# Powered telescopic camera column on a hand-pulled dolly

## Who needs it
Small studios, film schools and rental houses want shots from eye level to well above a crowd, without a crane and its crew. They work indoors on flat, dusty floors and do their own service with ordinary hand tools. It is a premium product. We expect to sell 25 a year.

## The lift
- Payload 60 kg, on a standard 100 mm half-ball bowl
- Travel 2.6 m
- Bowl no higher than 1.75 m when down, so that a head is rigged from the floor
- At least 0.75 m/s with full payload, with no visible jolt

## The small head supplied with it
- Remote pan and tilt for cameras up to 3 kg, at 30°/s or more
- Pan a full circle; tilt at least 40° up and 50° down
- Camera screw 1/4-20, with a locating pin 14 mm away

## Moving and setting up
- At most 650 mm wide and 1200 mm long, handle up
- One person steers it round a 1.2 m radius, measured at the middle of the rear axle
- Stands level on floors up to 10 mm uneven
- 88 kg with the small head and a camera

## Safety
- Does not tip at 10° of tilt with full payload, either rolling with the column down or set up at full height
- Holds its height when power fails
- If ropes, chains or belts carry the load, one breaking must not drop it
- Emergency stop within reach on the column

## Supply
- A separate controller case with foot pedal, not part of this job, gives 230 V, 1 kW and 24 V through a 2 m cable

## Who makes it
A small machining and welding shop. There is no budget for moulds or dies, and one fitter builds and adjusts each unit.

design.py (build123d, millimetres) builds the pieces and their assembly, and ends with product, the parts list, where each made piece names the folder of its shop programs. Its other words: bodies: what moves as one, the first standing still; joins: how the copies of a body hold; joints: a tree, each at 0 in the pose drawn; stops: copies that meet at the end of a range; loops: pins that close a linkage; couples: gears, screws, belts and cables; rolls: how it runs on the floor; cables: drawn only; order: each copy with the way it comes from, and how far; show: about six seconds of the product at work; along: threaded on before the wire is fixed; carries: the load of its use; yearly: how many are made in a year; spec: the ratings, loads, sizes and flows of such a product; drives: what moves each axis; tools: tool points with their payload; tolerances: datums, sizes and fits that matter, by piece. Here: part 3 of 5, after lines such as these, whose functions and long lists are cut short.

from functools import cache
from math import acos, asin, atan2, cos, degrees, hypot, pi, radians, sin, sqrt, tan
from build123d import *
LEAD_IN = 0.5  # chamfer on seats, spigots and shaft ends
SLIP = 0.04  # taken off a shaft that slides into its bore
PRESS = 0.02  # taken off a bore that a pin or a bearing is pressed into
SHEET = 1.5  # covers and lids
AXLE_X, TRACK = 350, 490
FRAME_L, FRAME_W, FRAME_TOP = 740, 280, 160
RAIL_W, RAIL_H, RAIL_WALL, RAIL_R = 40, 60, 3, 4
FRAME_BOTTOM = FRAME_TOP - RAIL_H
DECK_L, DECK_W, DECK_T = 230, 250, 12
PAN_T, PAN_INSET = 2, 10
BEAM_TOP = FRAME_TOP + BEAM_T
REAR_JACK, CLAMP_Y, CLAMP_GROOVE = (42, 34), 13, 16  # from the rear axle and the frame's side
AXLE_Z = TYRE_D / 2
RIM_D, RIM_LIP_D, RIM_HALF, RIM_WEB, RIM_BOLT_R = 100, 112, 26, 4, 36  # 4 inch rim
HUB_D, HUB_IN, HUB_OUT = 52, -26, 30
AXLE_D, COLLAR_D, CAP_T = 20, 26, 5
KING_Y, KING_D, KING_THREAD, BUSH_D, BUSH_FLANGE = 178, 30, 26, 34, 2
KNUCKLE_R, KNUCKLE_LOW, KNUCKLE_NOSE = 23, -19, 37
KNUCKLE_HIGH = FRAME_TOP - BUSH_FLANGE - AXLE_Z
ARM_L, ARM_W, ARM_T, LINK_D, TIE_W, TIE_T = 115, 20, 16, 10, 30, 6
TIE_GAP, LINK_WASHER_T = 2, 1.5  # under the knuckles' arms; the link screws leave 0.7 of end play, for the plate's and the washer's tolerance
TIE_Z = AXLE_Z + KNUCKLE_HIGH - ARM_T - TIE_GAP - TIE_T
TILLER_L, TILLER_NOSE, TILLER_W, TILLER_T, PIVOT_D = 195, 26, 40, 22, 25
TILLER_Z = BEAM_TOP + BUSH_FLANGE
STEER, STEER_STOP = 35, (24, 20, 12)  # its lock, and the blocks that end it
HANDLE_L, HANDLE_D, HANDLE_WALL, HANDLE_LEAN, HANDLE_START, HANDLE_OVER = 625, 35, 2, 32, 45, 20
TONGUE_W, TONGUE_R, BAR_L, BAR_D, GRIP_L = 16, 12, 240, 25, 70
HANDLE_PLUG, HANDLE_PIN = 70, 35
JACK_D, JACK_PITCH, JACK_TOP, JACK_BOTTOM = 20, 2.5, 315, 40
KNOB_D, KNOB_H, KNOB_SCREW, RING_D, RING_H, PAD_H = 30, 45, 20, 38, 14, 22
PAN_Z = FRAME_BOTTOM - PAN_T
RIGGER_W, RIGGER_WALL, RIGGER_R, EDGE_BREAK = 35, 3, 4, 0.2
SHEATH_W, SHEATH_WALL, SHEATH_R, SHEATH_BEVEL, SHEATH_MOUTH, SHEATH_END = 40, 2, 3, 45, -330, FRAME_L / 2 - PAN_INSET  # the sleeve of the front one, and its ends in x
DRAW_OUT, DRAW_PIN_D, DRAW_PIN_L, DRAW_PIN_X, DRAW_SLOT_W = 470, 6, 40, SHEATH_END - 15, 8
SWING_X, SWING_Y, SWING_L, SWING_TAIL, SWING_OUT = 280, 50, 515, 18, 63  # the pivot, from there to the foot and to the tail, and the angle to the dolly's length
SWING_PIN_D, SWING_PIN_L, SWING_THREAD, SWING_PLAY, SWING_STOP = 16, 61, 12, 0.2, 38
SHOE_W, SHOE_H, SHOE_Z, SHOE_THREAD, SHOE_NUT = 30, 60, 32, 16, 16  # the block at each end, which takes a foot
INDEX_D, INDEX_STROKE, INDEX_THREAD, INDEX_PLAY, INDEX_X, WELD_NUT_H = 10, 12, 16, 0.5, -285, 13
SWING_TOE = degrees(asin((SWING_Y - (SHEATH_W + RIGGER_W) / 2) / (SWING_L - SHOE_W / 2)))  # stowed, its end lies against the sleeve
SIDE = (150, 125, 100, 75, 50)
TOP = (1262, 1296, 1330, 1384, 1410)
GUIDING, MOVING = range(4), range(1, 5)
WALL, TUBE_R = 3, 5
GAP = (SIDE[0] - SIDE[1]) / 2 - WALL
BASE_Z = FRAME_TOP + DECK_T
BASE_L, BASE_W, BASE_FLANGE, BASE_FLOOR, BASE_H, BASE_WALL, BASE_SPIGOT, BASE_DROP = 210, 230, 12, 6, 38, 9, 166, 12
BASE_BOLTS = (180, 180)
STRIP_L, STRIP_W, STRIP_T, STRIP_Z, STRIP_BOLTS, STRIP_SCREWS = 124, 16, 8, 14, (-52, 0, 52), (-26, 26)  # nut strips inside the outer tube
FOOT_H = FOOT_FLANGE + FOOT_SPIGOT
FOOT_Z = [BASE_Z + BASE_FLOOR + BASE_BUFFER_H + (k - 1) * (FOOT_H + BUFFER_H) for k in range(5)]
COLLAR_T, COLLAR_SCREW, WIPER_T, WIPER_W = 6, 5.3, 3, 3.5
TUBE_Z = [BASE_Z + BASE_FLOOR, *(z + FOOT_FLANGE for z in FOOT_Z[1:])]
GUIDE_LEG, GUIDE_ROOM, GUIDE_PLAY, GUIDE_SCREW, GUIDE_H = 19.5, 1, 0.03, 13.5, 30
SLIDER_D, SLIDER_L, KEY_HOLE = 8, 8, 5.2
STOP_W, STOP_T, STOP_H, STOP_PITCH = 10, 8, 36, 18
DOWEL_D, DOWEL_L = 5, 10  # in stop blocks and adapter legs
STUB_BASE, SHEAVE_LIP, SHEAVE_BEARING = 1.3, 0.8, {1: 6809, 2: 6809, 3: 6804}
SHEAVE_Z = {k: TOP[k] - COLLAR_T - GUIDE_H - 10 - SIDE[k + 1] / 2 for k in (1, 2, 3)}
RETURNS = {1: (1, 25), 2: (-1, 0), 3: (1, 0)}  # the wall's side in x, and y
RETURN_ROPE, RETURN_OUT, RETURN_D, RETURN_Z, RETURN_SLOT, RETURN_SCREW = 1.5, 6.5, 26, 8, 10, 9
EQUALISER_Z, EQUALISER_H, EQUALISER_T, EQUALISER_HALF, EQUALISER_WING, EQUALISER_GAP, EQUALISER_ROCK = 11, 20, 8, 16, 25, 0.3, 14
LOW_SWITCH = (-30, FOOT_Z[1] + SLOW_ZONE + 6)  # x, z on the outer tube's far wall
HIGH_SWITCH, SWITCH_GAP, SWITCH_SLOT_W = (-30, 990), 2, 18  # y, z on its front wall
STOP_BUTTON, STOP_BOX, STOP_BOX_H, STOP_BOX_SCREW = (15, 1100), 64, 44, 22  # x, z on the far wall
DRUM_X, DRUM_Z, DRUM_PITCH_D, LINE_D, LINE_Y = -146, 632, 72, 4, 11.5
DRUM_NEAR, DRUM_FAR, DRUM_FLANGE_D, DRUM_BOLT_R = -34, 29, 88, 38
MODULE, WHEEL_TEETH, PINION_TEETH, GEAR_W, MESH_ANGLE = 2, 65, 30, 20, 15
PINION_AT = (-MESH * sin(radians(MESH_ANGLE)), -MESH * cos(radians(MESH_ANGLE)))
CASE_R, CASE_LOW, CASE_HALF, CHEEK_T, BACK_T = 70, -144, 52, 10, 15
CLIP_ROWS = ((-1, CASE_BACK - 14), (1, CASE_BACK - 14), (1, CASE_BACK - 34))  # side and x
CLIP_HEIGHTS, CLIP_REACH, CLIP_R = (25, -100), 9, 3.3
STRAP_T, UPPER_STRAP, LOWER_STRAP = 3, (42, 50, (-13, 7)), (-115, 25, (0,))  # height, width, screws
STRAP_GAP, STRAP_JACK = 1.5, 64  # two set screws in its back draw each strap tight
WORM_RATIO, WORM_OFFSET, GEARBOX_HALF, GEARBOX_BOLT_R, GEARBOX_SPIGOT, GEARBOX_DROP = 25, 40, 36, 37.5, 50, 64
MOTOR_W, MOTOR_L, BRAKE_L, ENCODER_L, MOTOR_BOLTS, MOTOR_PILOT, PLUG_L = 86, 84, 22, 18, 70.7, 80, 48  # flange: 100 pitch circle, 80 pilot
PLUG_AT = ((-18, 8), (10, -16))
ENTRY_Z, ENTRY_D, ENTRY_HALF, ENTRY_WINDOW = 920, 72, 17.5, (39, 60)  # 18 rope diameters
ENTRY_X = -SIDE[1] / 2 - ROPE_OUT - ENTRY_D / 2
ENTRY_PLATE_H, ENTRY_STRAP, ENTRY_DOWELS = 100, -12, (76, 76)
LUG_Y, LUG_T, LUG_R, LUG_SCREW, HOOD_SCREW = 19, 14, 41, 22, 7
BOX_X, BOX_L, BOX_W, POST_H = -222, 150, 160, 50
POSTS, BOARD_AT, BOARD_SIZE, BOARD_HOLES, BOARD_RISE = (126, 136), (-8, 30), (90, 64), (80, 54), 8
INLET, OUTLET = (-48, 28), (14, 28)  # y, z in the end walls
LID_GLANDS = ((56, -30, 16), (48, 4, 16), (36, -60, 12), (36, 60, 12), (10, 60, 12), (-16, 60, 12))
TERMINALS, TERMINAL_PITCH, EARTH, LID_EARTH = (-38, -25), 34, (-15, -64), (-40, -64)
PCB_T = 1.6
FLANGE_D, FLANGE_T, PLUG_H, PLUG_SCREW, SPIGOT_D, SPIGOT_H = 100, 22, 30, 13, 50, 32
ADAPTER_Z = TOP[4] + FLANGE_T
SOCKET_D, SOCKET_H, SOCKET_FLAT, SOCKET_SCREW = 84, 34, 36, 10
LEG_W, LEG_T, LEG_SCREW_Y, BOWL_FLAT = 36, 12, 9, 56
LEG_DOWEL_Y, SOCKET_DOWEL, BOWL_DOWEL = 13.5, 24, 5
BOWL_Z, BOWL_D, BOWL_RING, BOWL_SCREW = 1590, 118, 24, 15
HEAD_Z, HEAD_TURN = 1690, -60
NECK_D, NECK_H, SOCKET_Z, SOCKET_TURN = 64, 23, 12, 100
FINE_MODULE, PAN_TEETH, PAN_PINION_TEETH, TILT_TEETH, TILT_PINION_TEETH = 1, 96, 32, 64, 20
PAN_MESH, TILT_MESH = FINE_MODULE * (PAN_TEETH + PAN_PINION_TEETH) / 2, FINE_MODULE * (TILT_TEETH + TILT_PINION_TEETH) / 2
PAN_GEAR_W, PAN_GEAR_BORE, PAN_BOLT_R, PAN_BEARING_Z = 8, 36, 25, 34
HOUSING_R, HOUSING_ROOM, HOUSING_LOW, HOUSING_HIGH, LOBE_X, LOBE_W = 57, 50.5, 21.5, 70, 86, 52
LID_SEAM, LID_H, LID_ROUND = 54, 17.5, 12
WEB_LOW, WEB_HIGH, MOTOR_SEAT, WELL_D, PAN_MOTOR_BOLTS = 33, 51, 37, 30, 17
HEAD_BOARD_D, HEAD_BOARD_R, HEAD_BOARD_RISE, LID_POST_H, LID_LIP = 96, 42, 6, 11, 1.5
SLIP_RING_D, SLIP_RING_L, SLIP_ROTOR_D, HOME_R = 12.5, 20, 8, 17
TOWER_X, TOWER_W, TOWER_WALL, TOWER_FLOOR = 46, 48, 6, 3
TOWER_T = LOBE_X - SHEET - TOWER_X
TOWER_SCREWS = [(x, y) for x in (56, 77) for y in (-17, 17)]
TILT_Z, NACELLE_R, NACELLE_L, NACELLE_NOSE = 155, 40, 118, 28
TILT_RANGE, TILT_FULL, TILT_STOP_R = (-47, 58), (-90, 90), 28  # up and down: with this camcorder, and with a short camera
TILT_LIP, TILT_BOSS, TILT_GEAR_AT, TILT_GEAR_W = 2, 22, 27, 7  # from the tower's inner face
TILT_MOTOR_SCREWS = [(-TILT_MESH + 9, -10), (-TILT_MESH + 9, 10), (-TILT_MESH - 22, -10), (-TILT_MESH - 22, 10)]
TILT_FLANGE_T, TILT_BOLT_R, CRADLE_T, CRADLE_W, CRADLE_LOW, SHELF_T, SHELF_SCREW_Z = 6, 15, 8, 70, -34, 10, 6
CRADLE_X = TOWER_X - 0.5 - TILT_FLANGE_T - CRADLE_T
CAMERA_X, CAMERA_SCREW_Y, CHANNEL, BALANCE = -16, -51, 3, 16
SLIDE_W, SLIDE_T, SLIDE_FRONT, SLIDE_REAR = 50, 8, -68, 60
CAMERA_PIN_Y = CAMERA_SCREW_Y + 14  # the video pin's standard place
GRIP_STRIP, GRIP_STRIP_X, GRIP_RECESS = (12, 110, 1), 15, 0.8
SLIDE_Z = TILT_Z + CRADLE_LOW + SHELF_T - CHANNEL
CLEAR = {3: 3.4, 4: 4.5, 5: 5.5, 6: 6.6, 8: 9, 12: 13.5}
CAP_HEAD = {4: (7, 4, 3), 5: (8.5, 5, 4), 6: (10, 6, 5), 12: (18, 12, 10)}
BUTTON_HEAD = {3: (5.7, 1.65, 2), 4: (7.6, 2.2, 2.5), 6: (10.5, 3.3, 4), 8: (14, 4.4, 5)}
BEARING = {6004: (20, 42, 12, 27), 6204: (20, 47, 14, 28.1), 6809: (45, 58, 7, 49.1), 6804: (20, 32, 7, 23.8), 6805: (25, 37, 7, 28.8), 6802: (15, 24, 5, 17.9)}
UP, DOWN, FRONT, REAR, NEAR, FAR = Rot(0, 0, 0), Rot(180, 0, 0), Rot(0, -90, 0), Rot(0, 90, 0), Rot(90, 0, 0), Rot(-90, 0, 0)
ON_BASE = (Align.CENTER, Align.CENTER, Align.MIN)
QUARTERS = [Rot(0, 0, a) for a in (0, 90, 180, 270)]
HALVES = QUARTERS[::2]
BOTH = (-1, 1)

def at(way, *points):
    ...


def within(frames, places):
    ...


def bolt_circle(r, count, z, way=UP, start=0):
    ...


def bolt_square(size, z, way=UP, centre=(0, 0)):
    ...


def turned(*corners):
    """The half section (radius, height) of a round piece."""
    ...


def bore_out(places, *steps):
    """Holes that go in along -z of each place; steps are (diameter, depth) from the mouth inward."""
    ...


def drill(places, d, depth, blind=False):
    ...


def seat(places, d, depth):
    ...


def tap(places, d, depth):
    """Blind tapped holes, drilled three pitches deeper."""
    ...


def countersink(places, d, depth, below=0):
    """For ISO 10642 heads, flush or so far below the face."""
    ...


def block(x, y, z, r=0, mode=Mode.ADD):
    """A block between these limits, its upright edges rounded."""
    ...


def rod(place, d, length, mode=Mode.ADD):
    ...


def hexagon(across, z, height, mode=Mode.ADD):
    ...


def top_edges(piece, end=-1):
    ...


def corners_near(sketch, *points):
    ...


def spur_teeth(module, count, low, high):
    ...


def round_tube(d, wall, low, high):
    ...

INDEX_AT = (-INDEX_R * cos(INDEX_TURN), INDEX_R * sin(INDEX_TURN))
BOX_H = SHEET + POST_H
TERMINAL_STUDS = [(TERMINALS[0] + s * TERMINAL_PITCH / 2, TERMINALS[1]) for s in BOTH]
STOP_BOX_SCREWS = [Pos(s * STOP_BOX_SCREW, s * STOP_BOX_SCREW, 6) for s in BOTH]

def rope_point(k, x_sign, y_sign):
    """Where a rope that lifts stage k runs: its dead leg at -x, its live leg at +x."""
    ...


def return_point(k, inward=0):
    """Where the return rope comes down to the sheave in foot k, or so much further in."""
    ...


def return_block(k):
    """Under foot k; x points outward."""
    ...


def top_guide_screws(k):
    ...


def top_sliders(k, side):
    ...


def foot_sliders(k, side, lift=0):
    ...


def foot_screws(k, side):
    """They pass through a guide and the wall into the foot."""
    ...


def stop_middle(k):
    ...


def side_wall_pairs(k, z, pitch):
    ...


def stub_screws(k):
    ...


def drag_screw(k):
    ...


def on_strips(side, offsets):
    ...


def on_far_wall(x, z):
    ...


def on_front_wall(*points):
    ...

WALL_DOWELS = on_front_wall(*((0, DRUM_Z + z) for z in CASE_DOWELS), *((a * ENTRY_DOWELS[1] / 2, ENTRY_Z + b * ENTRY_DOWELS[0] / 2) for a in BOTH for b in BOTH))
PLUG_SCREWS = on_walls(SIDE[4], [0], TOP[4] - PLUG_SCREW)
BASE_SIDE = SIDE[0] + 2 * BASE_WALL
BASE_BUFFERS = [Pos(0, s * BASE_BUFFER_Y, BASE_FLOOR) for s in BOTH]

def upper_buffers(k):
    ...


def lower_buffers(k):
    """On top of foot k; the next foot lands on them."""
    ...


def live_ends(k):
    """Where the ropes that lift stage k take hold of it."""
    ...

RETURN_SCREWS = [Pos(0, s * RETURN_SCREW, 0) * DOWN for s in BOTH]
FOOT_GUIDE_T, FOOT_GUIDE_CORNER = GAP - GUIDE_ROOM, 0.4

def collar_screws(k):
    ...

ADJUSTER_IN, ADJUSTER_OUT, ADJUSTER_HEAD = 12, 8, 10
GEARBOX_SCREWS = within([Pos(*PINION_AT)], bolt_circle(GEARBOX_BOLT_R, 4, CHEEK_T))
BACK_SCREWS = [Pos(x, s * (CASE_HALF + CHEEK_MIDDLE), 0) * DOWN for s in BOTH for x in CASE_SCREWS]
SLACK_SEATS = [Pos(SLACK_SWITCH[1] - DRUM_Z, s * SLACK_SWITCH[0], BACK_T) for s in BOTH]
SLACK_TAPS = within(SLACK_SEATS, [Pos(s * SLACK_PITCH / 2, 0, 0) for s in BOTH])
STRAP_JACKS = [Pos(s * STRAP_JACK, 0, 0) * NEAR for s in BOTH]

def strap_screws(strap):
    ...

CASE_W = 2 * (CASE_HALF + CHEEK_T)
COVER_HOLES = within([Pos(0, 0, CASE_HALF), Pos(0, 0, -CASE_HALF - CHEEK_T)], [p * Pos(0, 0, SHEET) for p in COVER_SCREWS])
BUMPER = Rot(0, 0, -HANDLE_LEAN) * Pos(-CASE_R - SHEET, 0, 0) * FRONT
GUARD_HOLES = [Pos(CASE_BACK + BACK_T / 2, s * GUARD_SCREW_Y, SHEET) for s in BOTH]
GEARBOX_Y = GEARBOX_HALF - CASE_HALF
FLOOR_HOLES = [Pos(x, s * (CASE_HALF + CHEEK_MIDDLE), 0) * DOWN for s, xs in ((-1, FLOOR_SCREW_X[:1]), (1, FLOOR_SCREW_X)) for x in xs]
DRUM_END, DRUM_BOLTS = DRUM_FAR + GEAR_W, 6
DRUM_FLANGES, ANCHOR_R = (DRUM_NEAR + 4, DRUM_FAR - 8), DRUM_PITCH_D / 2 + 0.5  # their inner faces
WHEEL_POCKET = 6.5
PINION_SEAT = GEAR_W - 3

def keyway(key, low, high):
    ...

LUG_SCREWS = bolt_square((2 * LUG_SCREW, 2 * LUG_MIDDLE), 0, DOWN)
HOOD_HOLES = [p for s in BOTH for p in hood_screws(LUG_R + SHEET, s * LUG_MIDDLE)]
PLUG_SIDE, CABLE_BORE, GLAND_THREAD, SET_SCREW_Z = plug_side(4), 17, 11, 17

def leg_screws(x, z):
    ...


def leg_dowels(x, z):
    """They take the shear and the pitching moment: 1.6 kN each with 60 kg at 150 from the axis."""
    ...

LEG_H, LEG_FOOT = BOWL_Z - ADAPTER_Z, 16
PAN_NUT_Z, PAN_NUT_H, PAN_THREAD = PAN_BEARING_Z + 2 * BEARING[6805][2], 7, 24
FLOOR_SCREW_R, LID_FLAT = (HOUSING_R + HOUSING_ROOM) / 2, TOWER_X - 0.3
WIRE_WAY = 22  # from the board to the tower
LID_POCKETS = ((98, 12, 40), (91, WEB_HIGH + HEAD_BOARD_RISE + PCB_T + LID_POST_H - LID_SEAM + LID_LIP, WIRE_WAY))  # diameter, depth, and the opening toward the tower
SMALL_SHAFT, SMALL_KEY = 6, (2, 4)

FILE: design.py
@cache
def make_pan_nut():
    with BuildPart() as nut:
        revolve(turned((PAN_THREAD / 2, 0), (14.25, 0), (14.25, WEB_HIGH - PAN_NUT_Z + 0.5), (20, WEB_HIGH - PAN_NUT_Z + 0.5), (20, PAN_NUT_H, LEAD_IN), (PAN_THREAD / 2, PAN_NUT_H)))
        drill(bolt_circle(17, 2, PAN_NUT_H), 3.2, PAN_NUT_H)  # pin spanner
        drill(at(UP, (0, HOME_R, PAN_NUT_H)), 3.1, PAN_NUT_H)  # takes the magnet that the board's Hall switch homes on
    return nut.part


SLIP_ROTOR_UP = 6


@cache
def make_slip_ring():
    """A capsule in the spindle's bore; the origin is its top."""
    r, bore = SLIP_RING_D / 2 - 0.05, SLIP_ROTOR_D / 2 + 0.05
    with BuildPart() as capsule:
        revolve(turned((0, -SLIP_RING_L), (r, -SLIP_RING_L, 0.3), (r, 0), (bore, 0), (bore, -3.95), (bore + 1, -3.95), (bore + 1, -16.05), (0, -16.05)))
    return capsule.part


@cache
def make_slip_ring_rotor():
    r = SLIP_ROTOR_D / 2
    with BuildPart() as rotor:
        revolve(turned((0, -16), (r + 1, -16), (r + 1, -4), (r, -4), (r, SLIP_ROTOR_UP, 0.3), (0, SLIP_ROTOR_UP)))
    return rotor.part


@cache
def make_magnet(d, high):
    with BuildPart() as magnet:
        rod(UP, d, high)
    return magnet.part


def keyhole_plan(r, end, width, corner):
    """A disc with a lobe toward +x."""
    with BuildSketch() as plan:
        Circle(r)
        Rectangle(end, width, align=(Align.MIN, Align.CENTER))
        root = sqrt(r * r - width * width / 4)
        fillet(corners_near(plan, (end, -width / 2), (end, width / 2)), corner)
        fillet(corners_near(plan, (root, -width / 2), (root, width / 2)), 12)
    return plan.sketch


def pan_floor_screws(z, way):
    return bolt_circle(FLOOR_SCREW_R, 3, z, way, 60)


def board_screws(z):
    return bolt_circle(HEAD_BOARD_R, 3, z, start=60)


PAN_MOTOR_SCREWS = [Pos(PAN_MESH, s * PAN_MOTOR_BOLTS / 2, WEB_LOW) * DOWN for s in BOTH]
TOWER_FOOT_SCREWS = [Pos(x, y, WEB_LOW) * DOWN for x, y in TOWER_SCREWS]


@cache
def make_pan_housing():
    _, outside, _, _ = BEARING[6805]
    with BuildPart() as housing:
        extrude(Pos(0, 0, HOUSING_LOW) * keyhole_plan(HOUSING_R, LOBE_X, LOBE_W, 4), HOUSING_HIGH - HOUSING_LOW)
        extrude(Pos(0, 0, HOUSING_LOW) * keyhole_plan(HOUSING_ROOM, LOBE_X - 3, LOBE_W - 6, 6.5), WEB_LOW - HOUSING_LOW, mode=Mode.SUBTRACT)  # gears
        block((-HOUSING_R, TOWER_X), (-HOUSING_R, HOUSING_R), (LID_SEAM, HOUSING_HIGH), mode=Mode.SUBTRACT)  # the lid's place
        drill(at(UP, (0, 0, HOUSING_HIGH)), 2 * HOUSING_ROOM, HOUSING_HIGH - WEB_HIGH)  # board
        block((40, PAN_MESH), (-WIRE_WAY / 2, WIRE_WAY / 2), (WEB_HIGH, HOUSING_HIGH), mode=Mode.SUBTRACT)  # wire way
        drill(at(UP, (PAN_MESH, 0, HOUSING_HIGH)), WELL_D, HOUSING_HIGH - MOTOR_SEAT)
        seat(at(DOWN, (0, 0, WEB_LOW)), outside - PRESS, PAN_NUT_Z - WEB_LOW)
        drill(at(UP, (0, 0, WEB_HIGH)), outside - 4, WEB_HIGH - PAN_NUT_Z)
        drill(at(DOWN, (PAN_MESH, 0, WEB_LOW)), 10, MOTOR_SEAT - WEB_LOW)
        drill(PAN_MOTOR_SCREWS, CLEAR[3], MOTOR_SEAT - WEB_LOW)
        countersink(TOWER_FOOT_SCREWS, 4, HOUSING_HIGH - WEB_LOW)
        tap(pan_floor_screws(HOUSING_LOW, DOWN) + board_screws(WEB_HIGH), 3, 8)
    return housing.part


@cache
def make_pan_floor():
    with BuildPart() as lid:
        extrude(keyhole_plan(HOUSING_R, LOBE_X, LOBE_W, 4), SHEET)
        drill(at(UP, (0, 0, SHEET)), NECK_D + 1.5, SHEET)
        drill(pan_floor_screws(SHEET, UP), CLEAR[3], SHEET)
    return lid.part


@cache
def make_pan_lid():
    """A rounded cap, centred by its lip and screwed to the board's posts. The origin is on the seam."""
    lip = HOUSING_ROOM - 0.1
    with BuildPart() as lid:
        revolve(turned((0, -LID_LIP), (lip, -LID_LIP, 0.3), (lip, 0), (HOUSING_R, 0), (HOUSING_R, LID_H), (0, LID_H)))
        fillet(top_edges(lid), LID_ROUND)
        for d, depth, opening in LID_POCKETS:
            drill(at(DOWN, (0, 0, -LID_LIP)), d, depth)
            block((0, HOUSING_R), (-opening / 2, opening / 2), (-LID_LIP, depth - LID_LIP), mode=Mode.SUBTRACT)
        split(bisect_by=Plane.YZ.offset(LID_FLAT), keep=Keep.BOTTOM)
        drill(board_screws(LID_H), CLEAR[3], LID_H)
    return lid.part


@cache
def make_head_board():
    with BuildPart() as board:
        rod(UP, HEAD_BOARD_D, PCB_T)
        drill(at(UP, (0, 0, PCB_T)), SLIP_ROTOR_D + 0.1, PCB_T)
        drill(board_screws(PCB_T), 3.2, PCB_T)
    return board.part


PAN_MOTOR_L = 70


@cache
def make_pan_motor():
    """22 mm planetary gearmotor with encoder; its face is at z = 0 and its shaft points down."""
    with BuildPart() as motor:
        revolve(turned((3.03, -3), (5, -3), (5, 0), (11, 0), (11, 30), (10.5, 30), (10.5, 60), (11, 60), (11, PAN_MOTOR_L, 1), (0, PAN_MOTOR_L), (0, 12.1), (4.5, 12.1), (4.5, 8.9), (3.03, 8.9)))
        drill([Pos(0, s * PAN_MOTOR_BOLTS / 2, 0) * DOWN for s in BOTH], 3, 6)
    return motor.part


def motor_shaft(length, width):
    """A gearmotor's output with its key; z = 0 is the gearbox's face."""
    r, key = (SMALL_SHAFT - SLIP) / 2, (SMALL_KEY[0] - SLIP) / 2
    with BuildPart() as shaft:
        revolve(turned((0, -12), (4.4, -12), (4.4, -9), (r, -9), (r, length, 0.3), (0, length)))
        block((2, SMALL_KEY[1] - 0.2), (-key, key), (length - width, length - 0.5))
    return shaft.part


@cache
def make_pan_motor_shaft():
    return motor_shaft(MOTOR_SEAT - NECK_H, PAN_GEAR_W)


# On the tower, x is the head's y, y points up from the tilt axis, and z points away from the camera
TOWER_LOW, TOWER_SOLE = HOUSING_HIGH - TILT_Z, 14
RIM_R, RIM_X = NACELLE_R - TOWER_WALL / 2, (TOWER_W - TOWER_WALL) / 2  # the middle of its wall
TOWER_LID_SCREWS = at(UP, (NACELLE_NOSE - NACELLE_L, -RIM_R), (NACELLE_NOSE - NACELLE_L, RIM_R), (-20, RIM_R), (RIM_R, 0), (-RIM_X, TOWER_LOW + 22), (RIM_X, TOWER_LOW + 22))
ANTENNA = Pos(0, NACELLE_R, TOWER_T / 2) * FAR


def tilt_stops(limits):
    """Where two screw heads on the tower meet the one on the cradle at these angles."""
    heads = 2 * degrees(asin(CAP_HEAD[5][0] / 2 / TILT_STOP_R))
    return [Rot(0, 0, angle + s * heads) * Pos(TILT_STOP_R, 0, 0) * DOWN for s, angle in zip(BOTH, limits)]


def tower_outline(inset, sole):
    r, half, nose = NACELLE_R - inset, TOWER_W / 2 - inset, inset - NACELLE_L
    with BuildSketch() as outline:
        Circle(r)
        Polygon((0, r), (nose, r), (nose, -r), (-half, -r), (-half, TOWER_LOW + sole), (half, TOWER_LOW + sole), (half, 0), align=None)
        fillet(corners_near(outline, (nose, r), (nose, -r)), NACELLE_NOSE - inset)
        fillet(corners_near(outline, (-half, -r), (half, -sqrt(r * r - half * half))), 9 + inset)
        if sole:
            fillet(corners_near(outline, (-half, TOWER_LOW + sole), (half, TOWER_LOW + sole)), 6.5)
    return outline.sketch


@cache
def make_tilt_tower():
    _, outside, _, _ = BEARING[6802]
    with BuildPart() as tower:
        extrude(tower_outline(0, 0), TOWER_T)
        chamfer(top_edges(tower, 0).filter_by(lambda e: e.center().Y > TOWER_LOW + 0.1), 2)
        extrude(Pos(0, 0, TOWER_FLOOR) * tower_outline(TOWER_WALL, TOWER_SOLE), TOWER_T, mode=Mode.SUBTRACT)
        rod(Pos(0, 0, TOWER_FLOOR), outside + 10, TILT_BOSS - TOWER_FLOOR)
        seat(at(UP, (0, 0, TILT_BOSS)), outside - PRESS, TILT_BOSS - TILT_LIP)
        drill([DOWN], outside - 3, TILT_LIP)
        countersink([Pos(x, y, 0) * DOWN for x, y in TILT_MOTOR_SCREWS], 3, TOWER_FLOOR)
        tap(within([Pos(0, 0, TOWER_T)], TOWER_LID_SCREWS), 3, 8)
        drill(at(NEAR, (0, TOWER_LOW, PAN_MESH - TOWER_X)), WELL_D - 1, TOWER_SOLE + 6.5)
        tap([Pos(y, TOWER_LOW, x - TOWER_X) * NEAR for x, y in TOWER_SCREWS], 4, 9.5)
        drill([ANTENNA], 6, TOWER_WALL + 1)
        drill(tilt_stops(TILT_RANGE) + tilt_stops(TILT_FULL), 5, TOWER_FLOOR)
    return tower.part


@cache
def make_tower_lid():
    with BuildPart() as lid:
        extrude(tower_outline(0, 0), SHEET)
        drill(within([Pos(0, 0, SHEET)], TOWER_LID_SCREWS), CLEAR[3], SHEET)
    return lid.part


TILT_END, TILT_SEAT_D, TILT_KEY = TILT_GEAR_AT + TILT_GEAR_W, 12, (4, 7.8)
TILT_KEY_AT, TILT_KEY_L, TILT_KEY_FLOOR = TILT_BOSS + 6, 10, TILT_SEAT_D / 2 - 2.5
TILT_FACE = -0.5 - TILT_FLANGE_T


@cache
def make_tilt_shaft():
    r, end, c = BEARING[6802][0] / 2, (TILT_SEAT_D - SLIP / 2) / 2, LEAD_IN
    with BuildPart() as shaft:
        revolve(turned((0, TILT_FACE - 4), (r - SLIP / 2, TILT_FACE - 4, c), (r - SLIP / 2, TILT_FACE), (21, TILT_FACE, c), (21, -0.5, c), (8.75, -0.5), (8.75, TILT_LIP), (r, TILT_LIP),
                       (r, TILT_BOSS - 0.3, c), (end, TILT_BOSS - 0.3), (end, TILT_END - 0.3, c), (0, TILT_END - 0.3)))
        drill(bolt_circle(TILT_BOLT_R, 3, -0.5, start=90), 4, TILT_FLANGE_T)
        tap(at(UP, (0, 0, TILT_END - 0.3)), 4, 9)
        with BuildSketch(Plane.YZ.offset(TILT_KEY_FLOOR)):
            with Locations((0, TILT_KEY_AT)):
                SlotOverall(TILT_KEY_L, TILT_KEY[0], rotation=90)
        extrude(amount=3, mode=Mode.SUBTRACT)
    return shaft.part


@cache
def make_tilt_key():
    with BuildPart() as key:
        with BuildSketch():
            SlotOverall(TILT_KEY_L, TILT_KEY[0])
        extrude(amount=4)
    return key.part


@cache
def make_tilt_spacer():
    width = BEARING[6802][2]
    return round_tube(18, 1.4, TILT_LIP + width, TILT_BOSS - width)


@cache
def make_tilt_gear():
    with BuildPart() as gear:
        spur_teeth(FINE_MODULE, TILT_TEETH, TILT_GEAR_AT, TILT_END)
        revolve(turned((0, TILT_BOSS), (9, TILT_BOSS), (9, TILT_BOSS + 1), (12, TILT_BOSS + 1), (12, TILT_GEAR_AT), (0, TILT_GEAR_AT)))
        seat(at(DOWN, (0, 0, TILT_BOSS)), TILT_SEAT_D, TILT_END - TILT_BOSS)
        keyway(TILT_KEY, TILT_BOSS, TILT_END)
    return gear.part


TILT_MOTOR_T = 22.5

@cache
def make_tilt_motor():
    """Worm gearmotor with encoder; the origin is on its output axis, at the face that is screwed on."""
    with BuildPart() as motor:
        block((-28, 15), (-16, 16), (0, TILT_MOTOR_T), 4)
        rod(Pos(-28, 0, TILT_MOTOR_T / 2) * FRONT, 21, 38)
        bore_out(at(UP, (0, 0, TILT_MOTOR_T)), (6.06, 0), (6.06, 8.9), (9, 8.9), (9, 12.1))
        drill([Pos(x + TILT_MESH, y, 0) * DOWN for x, y in TILT_MOTOR_SCREWS], 3, 8)
    return motor.part


@cache
def make_tilt_motor_shaft():
    return motor_shaft(TILT_END - TOWER_FLOOR - TILT_MOTOR_T, TILT_GEAR_W)


SHELF_SCREWS = [Pos(x, CRADLE_LOW + SHELF_SCREW_Z, CRADLE_T) for x in (-25, 0, 25)]


@cache
def make_cradle_side():
    with BuildPart() as side:
        with BuildSketch() as outline:
            Circle(CRADLE_W / 2)
            split(bisect_by=Plane.XZ, keep=Keep.BOTTOM)
            Rectangle(CRADLE_W, -CRADLE_LOW, align=(Align.CENTER, Align.MAX))
            fillet(corners_near(outline, (-CRADLE_W, CRADLE_LOW), (CRADLE_W, CRADLE_LOW)), 2)
        extrude(amount=CRADLE_T)
        seat(at(UP, (0, 0, CRADLE_T)), BEARING[6802][0], CRADLE_T)
        countersink(bolt_circle(TILT_BOLT_R, 3, 0, DOWN, 90), 4, CRADLE_T)
        countersink(SHELF_SCREWS, 4, CRADLE_T)  # flush, to pass the tower's stop screws
        drill(at(UP, (TILT_STOP_R, 0, CRADLE_T)), 5, CRADLE_T)
    return side.part


@cache
def make_cradle_shelf():
    """The origin is under the middle of its channel; x and y as on the head."""
    end = CRADLE_X - CAMERA_X
    with BuildPart() as shelf:
        block((-SLIDE_W / 2 - 6, end), (-CRADLE_W / 2, CRADLE_W / 2), (0, SHELF_T), 2)
        block((-SLIDE_W / 2 - 0.05, SLIDE_W / 2 + 0.05), (-CRADLE_W, CRADLE_W), (SHELF_T - CHANNEL, SHELF_T), mode=Mode.SUBTRACT)
        with BuildSketch():
            SlotOverall(2 * BALANCE + 6, CLEAR[6], rotation=90)
            with Locations((0, CAMERA_SCREW_Y)):
                SlotCenterToCenter(2 * BALANCE, 14, rotation=90)  # clears the camera screw
        extrude(amount=SHELF_T, mode=Mode.SUBTRACT)
        tap([Pos(end, p.position.X, SHELF_SCREW_Z) * REAR for p in SHELF_SCREWS], 4, 10)
    return shelf.part


GRIP_STRIPS = [Pos(s * GRIP_STRIP_X, (SLIDE_FRONT + SLIDE_REAR) / 2, SLIDE_T - GRIP_RECESS) for s in BOTH]


@cache
def make_grip_strip():
    """Stands 0.2 above the plate until the camera squeezes it."""
    width, length, t = GRIP_STRIP
    with BuildPart() as strip:
        with BuildSketch():
            SlotOverall(length, width, rotation=90)
        extrude(amount=t)
    return strip.part


@cache
def make_camera_plate():
    with BuildPart() as plate:
        block((-SLIDE_W / 2, SLIDE_W / 2), (SLIDE_FRONT, SLIDE_REAR), (0, SLIDE_T), 6)
        chamfer(top_edges(plate), LEAD_IN)
        drill(at(UP, (0, 0, SLIDE_T)), 6, SLIDE_T)
        drill(at(UP, (0, CAMERA_SCREW_Y, SLIDE_T)), CLEAR[6], SLIDE_T)  # 1/4-20 camera screw
        drill(at(UP, (0, CAMERA_PIN_Y, SLIDE_T)), DOWEL_D - PRESS, SLIDE_T)
        with BuildSketch(*GRIP_STRIPS):
            SlotOverall(GRIP_STRIP[1] + 0.5, GRIP_STRIP[0] + 0.5, rotation=90)
        extrude(amount=GRIP_RECESS, mode=Mode.SUBTRACT)
    return plate.part


LENS_Z, LENS_FRONT = 62, -118


@cache
def make_camera():
    """A hand-held camcorder; the origin is on its underside, below the tilt axis."""
    with BuildPart() as lens:
        revolve(turned((0, 70), (40, 70), (40, 88), (42, 88), (42, 102), (39, 102), (39, 110), (44, 120), (45, 132), (42, 132), (36, -LENS_FRONT), (0, -LENS_FRONT)))
    with BuildPart() as camera:
        with BuildSketch(Plane.XZ.offset(80)):
            with Locations((0, 53)):
                RectangleRounded(80, 106, 18)
        extrude(amount=-185)
        chamfer(camera.faces().sort_by(Axis.Y)[-1].edges(), 8)
        with Locations(Pos(0, 0, LENS_Z) * NEAR):
            add(lens.part)
        with BuildSketch(Plane.YZ):  # carrying handle
            Polygon((-70, 100), (-45, 100), (-40, 124), (50, 120), (62, 100), (90, 100), (78, 136), (-100, 148), (-100, 122), (-76, 122), align=None)
        extrude(amount=16, both=True)
        with Locations(Pos(-8, -85, 146) * NEAR):  # microphone
            Cylinder(20, 70, align=ON_BASE)
            with Locations((0, 0, 70)):
                Sphere(20, rotation=(0, 0, 90))
        rod(Pos(0, 70, 116) * FAR, 40, 55)  # viewfinder
        block((-58, -30), (-60, 60), (12, 78), 13)  # hand grip
        block((36, 44), (-30, 70), (30, 92), 3)  # folded screen
        drill(at(DOWN, (0, CAMERA_SCREW_Y, 0)), 6.35, 7)
        drill(at(DOWN, (0, CAMERA_PIN_Y, 0)), DOWEL_D + 0.1, 5)
    return camera.part


@cache
def make_camera_glass():
    with BuildPart() as glass:
        with BuildSketch(Plane.XZ):
            with BuildLine():
                Polyline((0, 6), (0, 0), (33, 0))
                RadiusArc((33, 0), (0, 6), -93.75)
            make_face()
        revolve()
    return glass.part


@cache
def make_antenna():
    with BuildPart() as antenna:
        revolve(turned((0, -6), (3, -6, 0.5), (3, 0), (5, 0), (5, 14), (3, 20), (2, 60, 1), (0, 60)))
    return antenna.part


@cache
def make_head_socket():
    with BuildPart() as socket:
        revolve(turned((2.5, -9), (4, -9, 0.5), (4, 0), (5.5, 0), (5.5, 3), (4, 3), (4, 9), (0, 9), (0, -3), (2.5, -3)))
    return socket.part


@cache
def make_head_plug():
    """Angled, so that its cable points along +x."""
    with BuildPart() as plug:
        revolve(turned((4, 4), (5.5, 4), (5.5, 26, 1.5), (0, 26), (0, 9), (4, 9)))
        rod(Pos(0, 0, 20) * REAR, 9, 18)
    return plug.part


# ---------------------------------------------------------------- standard parts

@cache
def make_cap_screw(d, length):
    head, high, key = CAP_HEAD[d]
    with BuildPart() as screw:
        revolve(turned((0, -length), (d / 2, -length, 0.1 * d), (d / 2, 0), (head / 2, 0), (head / 2, high, 0.08 * d), (0, high)))
        hexagon(key, 0.45 * high, high, Mode.SUBTRACT)
    return screw.part


@cache
def make_button_screw(d, length):
    head, high, key = BUTTON_HEAD[d]
    with BuildPart() as screw:
        revolve(turned((0, -length), (d / 2, -length, 0.1 * d), (d / 2, 0), (head / 2, 0), (head / 2, 0.15 * high), (0.4 * head, 0.65 * high), (0.24 * head, high), (0, high)))
        hexagon(key * 0.95, 0.4 * high, high, Mode.SUBTRACT)
    return screw.part


@cache
def make_sunk_screw(d, length):
    with BuildPart() as screw:
        revolve(turned((0, -length), (d / 2, -length, 0.1 * d), (d / 2, -0.62 * d), (1.12 * d, 0), (0, 0)))
        hexagon(BUTTON_HEAD[d][2], -0.44 * d, d, Mode.SUBTRACT)
    return screw.part


@cache
def make_set_screw(d, length):
    with BuildPart() as screw:
        revolve(turned((0, -length), (d / 2, -length, 0.1 * d), (d / 2, 0), (0, 0)))
        hexagon(d / 2, -0.6 * d, d, Mode.SUBTRACT)
    return screw.part


@cache
def make_pin(d, length):
    """Dowel, stud or threaded rod, from z = 0 up."""
    with BuildPart() as pin:
        revolve(turned((0, 0), (d / 2, 0, 0.1 * d), (d / 2, length, 0.1 * d), (0, length)))
    return pin.part


@cache
def make_nut(d, across, high):
    """Also a hexagon spacer."""
    with BuildPart() as nut:
        hexagon(across, 0, high)
        rod(UP, d, high, Mode.SUBTRACT)
    return nut.part


@cache
def make_post(high):
    with BuildPart() as post:
        hexagon(5.5, 0, high)
        rod(DOWN, 3, 5)
        drill(at(UP, (0, 0, high)), 3, 5)
    return post.part


@cache
def make_washer(bore, outside, t):
    return round_tube(outside, (outside - bore) / 2, 0, t)


@cache
def make_gland(d):
    high = 13 + 0.75 * d
    with BuildPart() as gland:
        revolve(turned((0, -8), (d / 2, -8), (d / 2, 5.5), (0.67 * d, 5.5), (0.67 * d, high, 2), (0, high)))
        hexagon(d + 3, 0, 3.5)
        drill(at(UP, (0, 0, high)), d - 5.8, high + 8)
    return gland.part


@cache
def make_inner_ring(number):
    bore, _, width, ring = BEARING[number]
    with BuildPart() as race:
        revolve(turned((bore / 2, 0, 0.3), (ring / 2, 0), (ring / 2, width), (bore / 2, width, 0.3)))
    return race.part


@cache
def make_outer_ring(number):
    _, outside, width, ring = BEARING[number]
    with BuildPart() as race:
        revolve(turned((ring / 2 + 0.02, 0.3), (outside / 2 - 1.5, 0.3), (outside / 2 - 1.5, 0), (outside / 2, 0, 0.3), (outside / 2, width, 0.3),
                       (outside / 2 - 1.5, width), (outside / 2 - 1.5, width - 0.3), (ring / 2 + 0.02, width - 0.3)))
    return race.part


# ---------------------------------------------------------------- where the copies stand

def lifted(places, z, way=UP):
    return [p * Pos(0, 0, z) * way for p in places]


def meshing(toward, driven, driver):
    """The turn of a pinion that stands at this angle from a wheel, so that their teeth mesh."""
    return Rot(0, 0, toward + 180 + (toward * driven - 180) / driver)


def on_inner_walls(k, z):
    return within(QUARTERS[1::2], [Pos(SIDE[k] / 2 - WALL, 0, z) * FRONT])


RAIL_Z = FRAME_TOP - RAIL_H / 2
KINGPINS = [Pos(-AXLE_X, s * KING_Y, 0) for s in BOTH]
LINKS = within(KINGPINS, [Pos(-ARM_L, 0, 0)])
JACKS = KINGPINS + [Pos(AXLE_X + REAR_JACK[0], s * (FRAME_W / 2 + REAR_JACK[1]), 0) for s in BOTH]
WHEELS = [Pos(a * AXLE_X, b * TRACK / 2, AXLE_Z) * way for a in BOTH for b, way in zip(BOTH, (NEAR, FAR))]
WHEEL_BEARINGS = within(WHEELS, [Pos(0, 0, HUB_IN + BEARING[6004][2]) * DOWN, Pos(0, 0, HUB_OUT - BEARING[6004][2])])
TILLER = Pos(-AXLE_X, 0, TILLER_Z)
HANDLE_PIVOT = TILLER * Pos(-TILLER_L, 0, TILLER_T / 2)
HANDLE = HANDLE_PIVOT * Rot(0, HANDLE_LEAN, 0)
HANDLE_BAR = HANDLE * Pos(0, 0, HANDLE_L) * NEAR

SHEATH = Pos(0, 0, PAN_Z - SHEATH_W / 2)
SWING_PIVOTS = [Pos(SWING_X, s * SWING_Y, 0) for s in BOTH]
SWING_Z = PAN_Z - DECK_T - SWING_PLAY - RIGGER_W
STOWED = [pivot * Rot(0, 0, s * SWING_TOE) for s, pivot in zip(BOTH, SWING_PIVOTS)]
SHOES = [*within(STOWED, [Pos(-SWING_L, 0, SHOE_Z)]), Pos(SHEATH_MOUTH, 0, SHOE_Z)]
WELD_NUT = SHEATH * Pos(INDEX_X, SHEATH_W / 2, 0) * FAR
PLUNGERS = [*(pivot * Pos(INDEX_AT[0], s * INDEX_AT[1], PAN_Z) for s, pivot in zip(BOTH, SWING_PIVOTS)), WELD_NUT * Pos(0, 0, WELD_NUT_H)]

BOX = Pos(BOX_X, 0, FRAME_BOTTOM)
STOP = on_far_wall(*STOP_BUTTON)
EARTH_SEAT = BOX * Pos(*EARTH, SHEET)
LID_STUD = BOX * Pos(*LID_EARTH, BOX_H + SHEET) * DOWN
LARGE_GLANDS = within([BOX], [Pos(-BOX_L / 2, *INLET) * FRONT, *(Pos(x, y, BOX_H + SHEET) for x, y, d in LID_GLANDS if d == 16)])
SMALL_GLANDS = within([BOX], [Pos(BOX_L / 2, *OUTLET) * REAR, *(Pos(x, y, BOX_H + SHEET) for x, y, d in LID_GLANDS if d == 12)])
CABLE_END = (-830, -145, 17)  # the controller cable is 2 m long; half a metre of it is drawn

COLLARS = [Pos(0, 0, TOP[k] - COLLAR_T) for k in GUIDING]
SHEAVES = [p for k, z in SHEAVE_Z.items() for p in on_inner_walls(k, z)]
ANCHORS = [Pos(*rope_point(k, -1, s), FOOT_Z[k - 2] if k > 2 else BASE_Z - BASE_DROP) for k in MOVING[1:] for s in BOTH]
STOP_BLOCKS = [p for k in GUIDING for p in on_inner_walls(k, stop_middle(k))]
RETURN_BLOCKS = [Pos(0, 0, FOOT_Z[k]) * return_block(k) for k in RETURNS]
RETURN_SHEAVES = lifted(RETURN_BLOCKS, RETURN_Z, FAR)
RETURN_ANCHORS = [Pos(*return_point(k), TOP[k - 1]) for k in RETURNS]
EQUALISER = Pos(-SIDE[1] / 2 - EQUALISER_GAP, 0, FOOT_Z[1] + EQUALISER_Z) * FRONT
LIMIT_SWITCHES = lifted([on_far_wall(*LOW_SWITCH), *on_front_wall(HIGH_SWITCH)], SWITCH_GAP - WALL - GAP)

CASE = Pos(DRUM_X, 0, DRUM_Z)
WINCH_BACK = Pos(-SIDE[0] / 2, 0, DRUM_Z) * FRONT
WINCH_FLOOR = CASE * Pos(0, 0, CASE_LOW - SHEET)
CHEEKS = [CASE * Pos(0, y, 0) * NEAR for y in (-CASE_HALF, CASE_HALF + CHEEK_T)]
ROPE_GUARD = CASE * Pos(0, 0, CASE_R + SHEET)
STRAPS = [Pos(SIDE[0] / 2 + STRAP_GAP + STRAP_T, 0, z) * Rot(0, 0, 90) * Rot(0, flip, 0) for z, flip in ((ENTRY_Z + ENTRY_STRAP, 180), (DRUM_Z + UPPER_STRAP[0], 0), (DRUM_Z + LOWER_STRAP[0], 0))]
CLIPS = [CASE * Pos(x, s * CASE_W / 2, z) * (NEAR if s < 0 else FAR) for s, x in CLIP_ROWS for z in CLIP_HEIGHTS]
DRUM = CASE * FAR
DRUM_BEARINGS = [DRUM * Pos(0, 0, DRUM_NEAR + BEARING[6004][2]) * DOWN, DRUM * Pos(0, 0, DRUM_END - BEARING[6004][2])]
GEARBOX = CASE * Pos(PINION_AT[0], GEARBOX_Y, PINION_AT[1])
OUTPUT = GEARBOX * FAR * meshing(90 + MESH_ANGLE, WHEEL_TEETH, PINION_TEETH)
PINION = OUTPUT * Pos(0, 0, DRUM_FAR - GEARBOX_Y)
AXLE_CAPS = [*lifted(WHEELS, HUB_OUT), PINION * Pos(0, 0, PINION_SEAT)]
MOTOR = GEARBOX * Pos(WORM_OFFSET, 0, -GEARBOX_DROP)
MOTOR_PLUGS = [MOTOR * Pos(x, y, -MOTOR_L - BRAKE_L - ENCODER_L) * DOWN for x, y in PLUG_AT]
ENTRY = Pos(ENTRY_X, 0, ENTRY_Z) * FAR
ENTRY_BEARINGS = [ENTRY * way * Pos(0, 0, ENTRY_HALF - BEARING[6204][2]) for way in (DOWN, UP)]
ENTRY_PLATE, HOOD = Pos(-SIDE[0] / 2, 0, ENTRY_Z) * FRONT, Pos(ENTRY_X, 0, ENTRY_Z) * NEAR
LUGS = [Pos(ENTRY_X, s * LUG_Y, ENTRY_Z) * way for s, way in zip(BOTH, (NEAR, FAR))]

ADAPTER, BOWL = Pos(0, 0, ADAPTER_Z), Pos(0, 0, BOWL_Z)
HEAD = Pos(0, 0, HEAD_Z) * Rot(0, 0, HEAD_TURN)
PAN_BEARINGS = [HEAD * Pos(0, 0, PAN_NUT_Z - k * BEARING[6805][2]) * DOWN for k in (0, 1)]
SLIP_RING = HEAD * Pos(0, 0, PAN_NUT_Z + PAN_NUT_H)
PAN_PINION = HEAD * Pos(PAN_MESH, 0, NECK_H) * meshing(0, PAN_TEETH, PAN_PINION_TEETH)
HEAD_POSTS = within([HEAD], board_screws(WEB_HIGH))
TOWER = HEAD * Plane((TOWER_X, 0, TILT_Z), x_dir=(0, 1, 0), z_dir=(1, 0, 0)).location
TILT_BEARINGS = [TOWER * Pos(0, 0, z) for z in (TILT_LIP, TILT_BOSS - BEARING[6802][2])]
TILT_PINION = TOWER * Pos(-TILT_MESH, 0, TILT_GEAR_AT) * meshing(180, TILT_TEETH, TILT_PINION_TEETH)
CRADLE = TOWER * Pos(0, 0, TILT_FACE - CRADLE_T)
SHELF = HEAD * Pos(CAMERA_X, 0, TILT_Z + CRADLE_LOW)
SLIDE = HEAD * Pos(CAMERA_X, 0, SLIDE_Z)
CAMERA = SLIDE * Pos(0, 0, SLIDE_T)

PLACES = {
    # dolly frame
    "Side rail": [turn * Pos(0, (RAIL_W - FRAME_W) / 2, RAIL_Z) for turn in HALVES],
    "Front tube": [Pos(-AXLE_X, 0, RAIL_Z) * Rot(0, 0, -90)],
    "Rear tube": [Pos(AXLE_X, 0, RAIL_Z) * Rot(0, 0, 90)],
    "Deck": [Pos(0, 0, FRAME_TOP)],
    "Floor pan": [Pos(0, 0, FRAME_BOTTOM - PAN_T)],
    "Front beam": [Pos(-AXLE_X, 0, FRAME_TOP)],
    "Near block": [Pos(AXLE_X, -FRAME_W / 2, AXLE_Z)],
    "Far block": [Pos(AXLE_X, FRAME_W / 2, AXLE_Z)],
    # steering and handle
    "Kingpin": lifted(KINGPINS, FRAME_TOP),
    "Near knuckle": lifted(KINGPINS[:1], AXLE_Z),
    "Far knuckle": lifted(KINGPINS[1:], AXLE_Z),
    "King bush": within(lifted(KINGPINS, AXLE_Z), [Pos(0, 0, KNUCKLE_HIGH), Pos(0, 0, KNUCKLE_LOW) * DOWN]),
    "Tie bar": [Pos(-AXLE_X - ARM_L, 0, TIE_Z)],
    "Link washer": lifted(LINKS, TIE_Z + TIE_T),
    "Link screw": lifted(LINKS, TIE_Z + TIE_T + TIE_GAP, DOWN),
    "Tiller": [TILLER],
    "Tiller bush": [TILLER * DOWN],
    "Tiller pivot": [Pos(-AXLE_X, 0, BEAM_TOP)],
    "Tiller pin": [TILLER * Pos(-ARM_L, 0, TILLER_T)],
    "Steering stop": [Pos(-AXLE_X, 0, BEAM_TOP) * Rot(0, 0, -s * STEER) * Pos(-30, s * (TILLER_W + STEER_STOP[1]) / 2, 0) for s in BOTH],
    "Handle pin": [HANDLE * Pos(0, -HANDLE_D / 2, HANDLE_START + HANDLE_PIN) * FAR],
    "Handle lug": [HANDLE],
    "Handle tube": [HANDLE],
    "Handle bar": [HANDLE_BAR],
    "Grip": within([HANDLE_BAR], [Pos(0, 0, BAR_L / 2), Pos(0, 0, -BAR_L / 2) * DOWN]),
    "Tube plug": [HANDLE * Pos(0, 0, HANDLE_L + HANDLE_OVER)],
    "Clamp lever": [HANDLE_PIVOT * Pos(0, -TILLER_W / 2, 0) * NEAR],
    # wheels
    "Front axle": WHEELS[:2],
    "Rear axle": WHEELS[2:],
    "Star knob": [Pos(AXLE_X + CLAMP_GROOVE / 2, s * (FRAME_W / 2 + CLAMP_Y), AXLE_Z) * REAR for s in BOTH],
    "Wheel hub": WHEELS,
    "Rim half": within(WHEELS, [DOWN, UP]),
    "Tyre": WHEELS,
    "Tyre valve": WHEELS,
    "Rim screw": within(WHEELS, bolt_circle(RIM_BOLT_R, 3, RIM_WEB)),
    "Wheel inner ring": WHEEL_BEARINGS,
    "Wheel outer ring": WHEEL_BEARINGS,
    "Wheel spacer": WHEELS,
    "Axle cap": AXLE_CAPS,
    "Axle screw": lifted(AXLE_CAPS, CAP_T),
    # jacks
    "Jack screw": lifted(JACKS, JACK_TOP),
    "Jack knob": lifted(JACKS, JACK_TOP - KNOB_H),
    "Knob screw": within(JACKS, [Pos(KNOB_D / 2, 0, JACK_TOP - KNOB_H + KNOB_SCREW) * REAR]),
    "Lock ring": lifted(JACKS, BEAM_TOP),
    "Jack pad": lifted(JACKS, JACK_BOTTOM),
    # outriggers
    "Outrigger sleeve": [SHEATH],
    "Outrigger plate": [pivot * Pos(0, 0, PAN_Z - DECK_T / 2) * way for pivot, way in zip(SWING_PIVOTS, (DOWN, UP))],
    "Outrigger stop": [pivot * Rot(0, 0, -s * SWING_OUT) * Pos(-SWING_STOP, s * (RIGGER_W + STEER_STOP[1]) / 2, PAN_Z - DECK_T) * DOWN for s, pivot in zip(BOTH, SWING_PIVOTS)],
    "Side outrigger": lifted(STOWED, SWING_Z + RIGGER_W / 2),
    "Front outrigger": [SHEATH],
    "Outrigger block": SHOES,
    "Outrigger foot": SHOES,
    "Outrigger pivot": lifted(SWING_PIVOTS, SWING_Z),
    "Pivot nut": lifted(SWING_PIVOTS, PAN_Z),
    "Outrigger dowel": [SHEATH * Pos(DRAW_PIN_X, 0, RIGGER_W / 2 - LEAD_IN) * DOWN],
    "Weld nut": [WELD_NUT],
    "Index plunger": PLUNGERS,
    "Index pin": PLUNGERS,
    # connection box
    "Box tray": [BOX],
    "Box lid": [BOX * Pos(0, 0, BOX_H)],
    "Box post": within([BOX], bolt_square(POSTS, SHEET)),
    "Box foot screw": within([BOX], bolt_square(POSTS, -PAN_T, DOWN)),
    "Box lid screw": within([BOX], bolt_square(POSTS, BOX_H + SHEET)),
    "Board standoff": within([BOX], bolt_square(BOARD_HOLES, 0, centre=BOARD_AT)),
    "Interface board": [BOX * Pos(*BOARD_AT, BOARD_RISE)],
    "Interface screw": within([BOX], bolt_square(BOARD_HOLES, BOARD_RISE + PCB_T, centre=BOARD_AT)),
    "Box stud": [*within([BOX], at(UP, *TERMINAL_STUDS)), LID_STUD],
    "Terminal block": [BOX * Pos(*TERMINALS, SHEET)],
    "Earth bolt": lifted([EARTH_SEAT], -SHEET - PAN_T - 0.5, DOWN),
    "Earth washer": lifted([EARTH_SEAT], -SHEET - PAN_T, DOWN) + within([EARTH_SEAT], [UP, Pos(0, 0, 6.7)]) + lifted([LID_STUD], SHEET),
    "Earth tag": within([EARTH_SEAT], [Pos(0, 0, z) for z in (0.5, 4.7, 5.7)]) + lifted([LID_STUD], SHEET + 0.5),
    "Box nut": lifted(within([BOX], at(UP, *TERMINAL_STUDS)), SHEET + 4) + within([EARTH_SEAT], [Pos(0, 0, z) for z in (1.5, 7.2)]) + lifted([LID_STUD], SHEET + 1.5),
    "Large gland": LARGE_GLANDS,
    "Large gland nut": lifted(LARGE_GLANDS, -SHEET, DOWN),
    "Small gland": SMALL_GLANDS,
    "Small gland nut": lifted(SMALL_GLANDS, -SHEET, DOWN),
    "Stop button": lifted([STOP], STOP_BOX_H),
    "Stop contacts": [STOP],
    "Stop box screw": within([STOP], STOP_BOX_SCREWS),
    "Grommet": [Pos(s * RAIL_W / 2 - AXLE_X, INLET[0], FRAME_BOTTOM + INLET[1]) * way for s, way in zip(BOTH, (FRONT, REAR))],
    "Controller plug": [Pos(*CABLE_END) * FRONT],
    # column
    "Column base": [Pos(0, 0, BASE_Z)],
    "Deck washer": bolt_square(BASE_BOLTS, BASE_Z + BASE_FLANGE),
    "Deck bolt": bolt_square(BASE_BOLTS, BASE_Z + BASE_FLANGE + 2.5),
    "Base screw": on_strips(BASE_SIDE, STRIP_BOLTS),
    "Nut strip": [p * QUARTERS[1] for p in on_inner_walls(0, TUBE_Z[0] + STRIP_Z)],
    "Strip screw": on_strips(SIDE[0], STRIP_SCREWS),
    "Base buffer": within([Pos(0, 0, BASE_Z)], BASE_BUFFERS),
    "Base gland": [Pos(0, 0, BASE_Z - BASE_DROP) * DOWN],
    "Outer tube": [Pos(0, 0, TUBE_Z[0])],
    "First tube": [Pos(0, 0, TUBE_Z[1])],
    "Second tube": [Pos(0, 0, TUBE_Z[2])],
    "Third tube": [Pos(0, 0, TUBE_Z[3])],
    "Top tube": [Pos(0, 0, TUBE_Z[4])],
    "First foot": [Pos(0, 0, FOOT_Z[1])],
    "Second foot": [Pos(0, 0, FOOT_Z[2])],
    "Third foot": [Pos(0, 0, FOOT_Z[3])],
    "Top foot": [Pos(0, 0, FOOT_Z[4])],
    "Foot screw": [p for k in MOVING for p in foot_screws(k, SIDE[k] + 2 * FOOT_GUIDE_T)],
    "Foot guide": [turn * Pos(SIDE[k] / 2, SIDE[k] / 2, TUBE_Z[k]) for k in MOVING for turn in QUARTERS],
    "Top guide": [turn * Pos(SIDE[k + 1] / 2, SIDE[k + 1] / 2, TOP[k] - COLLAR_T - GUIDE_H) for k in GUIDING for turn in QUARTERS],
    "Top guide screw": [p for k in GUIDING for p in top_guide_screws(k)],
    "Foot slider": [p for k in MOVING for p in foot_sliders(k, SIDE[k] + 2 * (GAP - GUIDE_PLAY))],
    "Top slider": [p for k in GUIDING for p in top_sliders(k, SIDE[k + 1] + 2 * (GUIDE_PLAY + SLIDER_L))],
    "Stop block": STOP_BLOCKS,
    "Stop dowel": lifted(STOP_BLOCKS, -WALL),
    "Stop screw": [p for k in GUIDING for p in side_wall_pairs(k, stop_middle(k), STOP_PITCH)],
    "Upper buffer": [Pos(0, 0, FOOT_Z[k]) * p for k in MOVING for p in upper_buffers(k)],
    "Lower buffer": [Pos(0, 0, FOOT_Z[k]) * p for k in MOVING[:-1] for p in lower_buffers(k)],
    "Outer collar": COLLARS[0:1],
    "Outer wiper": COLLARS[0:1],
    "First collar": COLLARS[1:2],
    "First wiper": COLLARS[1:2],
    "Second collar": COLLARS[2:3],
    "Second wiper": COLLARS[2:3],
    "Third collar": COLLARS[3:4],
    "Third wiper": COLLARS[3:4],
    "Collar screw": [COLLARS[k] * p for k in GUIDING for p in collar_screws(k)],
    "First sheave": SHEAVES[0:2],
    "Second sheave": SHEAVES[2:4],
    "Third sheave": SHEAVES[4:6],
    "Large stub": SHEAVES[:4],
    "Sheave stub": SHEAVES[4:],
    "Large inner ring": lifted(SHEAVES[:4], STUB_BASE),
    "Large outer ring": lifted(SHEAVES[:4], STUB_BASE),
    "Sheave inner ring": lifted(SHEAVES[4:], STUB_BASE),
    "Sheave outer ring": lifted(SHEAVES[4:], STUB_BASE),
    "Stub screw": stub_screws(1) + stub_screws(2),
    "Small stub screw": stub_screws(3),
    "Rope adjuster": ANCHORS,
    "Rope terminal": lifted(ANCHORS, -ADJUSTER_OUT - 2, DOWN),
    "Stage rope stop": [Pos(x, y, FOOT_Z[k]) for k in MOVING[1:] for x, y in live_ends(k)],
    "Equaliser": [EQUALISER],
    "Equaliser pin": [EQUALISER],
    "Winch rope stop": [Pos(x, y, FOOT_Z[1] + EQUALISER_Z - EQUALISER_H / 2) * DOWN for x, y in live_ends(1)],
    "Return block": RETURN_BLOCKS,
    "Return sheave": RETURN_SHEAVES,
    "Return block screw": lifted(within(RETURN_BLOCKS, RETURN_SCREWS), 2),
    "Return terminal": RETURN_ANCHORS,
    "Return nut": RETURN_ANCHORS,
    "Return rope stop": [Pos(*return_point(k, RETURN_D), FOOT_Z[k + 1] + FOOT_H) for k in RETURNS],
    "Drag screw": drag_screw(0) + drag_screw(3),
    "Limit switch": LIMIT_SWITCHES,
    "Switch nut": [on_far_wall(*LOW_SWITCH), *on_front_wall(HIGH_SWITCH)],
    "Slack switch": [WINCH_BACK * SLACK_SEATS[0]],
    "Far slack switch": [WINCH_BACK * SLACK_SEATS[1]],
    "Slack switch screw": within([WINCH_BACK], lifted(SLACK_TAPS, 17)),
    # winch
    "Winch back": [WINCH_BACK],
    "Near cheek": CHEEKS[:1],
    "Far cheek": CHEEKS[1:],
    "Back screw": within([WINCH_BACK], lifted(BACK_SCREWS, -0.2)),
    "Wall dowel": lifted(WALL_DOWELS, -WALL),
    "Upper strap": STRAPS[:2],
    "Lower strap": STRAPS[2:],
    "Strap screw": within(STRAPS[:2], strap_screws(UPPER_STRAP)) + within(STRAPS[2:], strap_screws(LOWER_STRAP)),
    "Strap jack": lifted(within(STRAPS, STRAP_JACKS), 5 - STRAP_T - STRAP_GAP),
    "Winch cover": [CASE * NEAR],
    "Rope guard": [ROPE_GUARD],
    "Guard screw": within([ROPE_GUARD], GUARD_HOLES),
    "Winch floor": [WINCH_FLOOR],

    "Cover screw": within([CASE * NEAR], COVER_HOLES),
    "Floor screw": within([WINCH_FLOOR], FLOOR_HOLES),
    "Handle bumper": [CASE * NEAR * BUMPER],
    "Cable clip": CLIPS,
    "Clip screw": lifted(CLIPS, SHEET),
    "Drum axle": [DRUM],
    "Drum axle screw": [CASE * way * Pos(0, 0, CASE_W / 2) for way in (NEAR, FAR)],
    "Rope drum": [DRUM],
    "Drum rope stop": within([DRUM], at(DOWN, (ANCHOR_R, 0, DRUM_NEAR)) + at(UP, (ANCHOR_R, 0, DRUM_FAR))),
    "Drum inner ring": DRUM_BEARINGS,
    "Drum outer ring": DRUM_BEARINGS,
    "Winch wheel": [DRUM * Pos(0, 0, DRUM_FAR)],
    "Wheel bolt": within([DRUM], bolt_circle(DRUM_BOLT_R, DRUM_BOLTS, DRUM_END - WHEEL_POCKET, start=30)),
    "Winch pinion": [PINION],
    "Gearbox": [GEARBOX],
    "Gearbox output": [OUTPUT],
    "Gearbox worm": [MOTOR],
    "Gearbox cap": [GEARBOX * NEAR * Pos(0, 0, GEARBOX_HALF + 8)],
    "Gearbox screw": within(CHEEKS[:1], GEARBOX_SCREWS),
    "Servo stator": [MOTOR],
    "Servo rotor": [MOTOR],
    "Servo brake": [MOTOR * Pos(0, 0, -MOTOR_L)],
    "Servo encoder": [MOTOR * Pos(0, 0, -MOTOR_L - BRAKE_L)],
    "Motor screw": within([MOTOR], bolt_square([MOTOR_BOLTS] * 2, -8, DOWN)),
    "Motor plug": MOTOR_PLUGS,
    "Entry lug": LUGS,
    "Entry plate": [ENTRY_PLATE],
    "Lug screw": within([ENTRY_PLATE], lifted(LUG_SCREWS, -0.2)),
    "Entry hood": [HOOD],
    "Hood screw": within([HOOD], HOOD_HOLES),
    "Entry sheave": [ENTRY],
    "Entry pin": [ENTRY],
    "Entry inner ring": ENTRY_BEARINGS,
    "Entry outer ring": ENTRY_BEARINGS,
    # bowl adapter and fluid head
    "Top flange": [Pos(0, 0, TOP[4])],
    "Top gland": [Pos(0, 0, TOP[4] - PLUG_H) * DOWN],
    "Plug screw": PLUG_SCREWS,
    "Adapter socket": [ADAPTER],
    "Socket screw": [ADAPTER * Pos(0, SOCKET_D / 2, SET_SCREW_Z) * FAR],
    "Adapter leg": within([ADAPTER], HALVES),
    "Leg foot screw": leg_screws(SOCKET_FLAT + LEG_FOOT, ADAPTER_Z + SOCKET_SCREW),
    "Leg top screw": leg_screws(BOWL_FLAT + LEG_T, BOWL_Z - BOWL_SCREW),
    "Leg dowel": [turn * p for turn in HALVES for p in lifted(leg_dowels(SOCKET_FLAT, ADAPTER_Z + SOCKET_DOWEL)[:2] + leg_dowels(BOWL_FLAT, BOWL_Z - BOWL_DOWEL)[:2], -DOWEL_L / 2)],
    "Bowl": [BOWL],
    "Fluid head ball": [BOWL],
    "Fluid head ring": [BOWL],
    "Fluid head body": [BOWL],
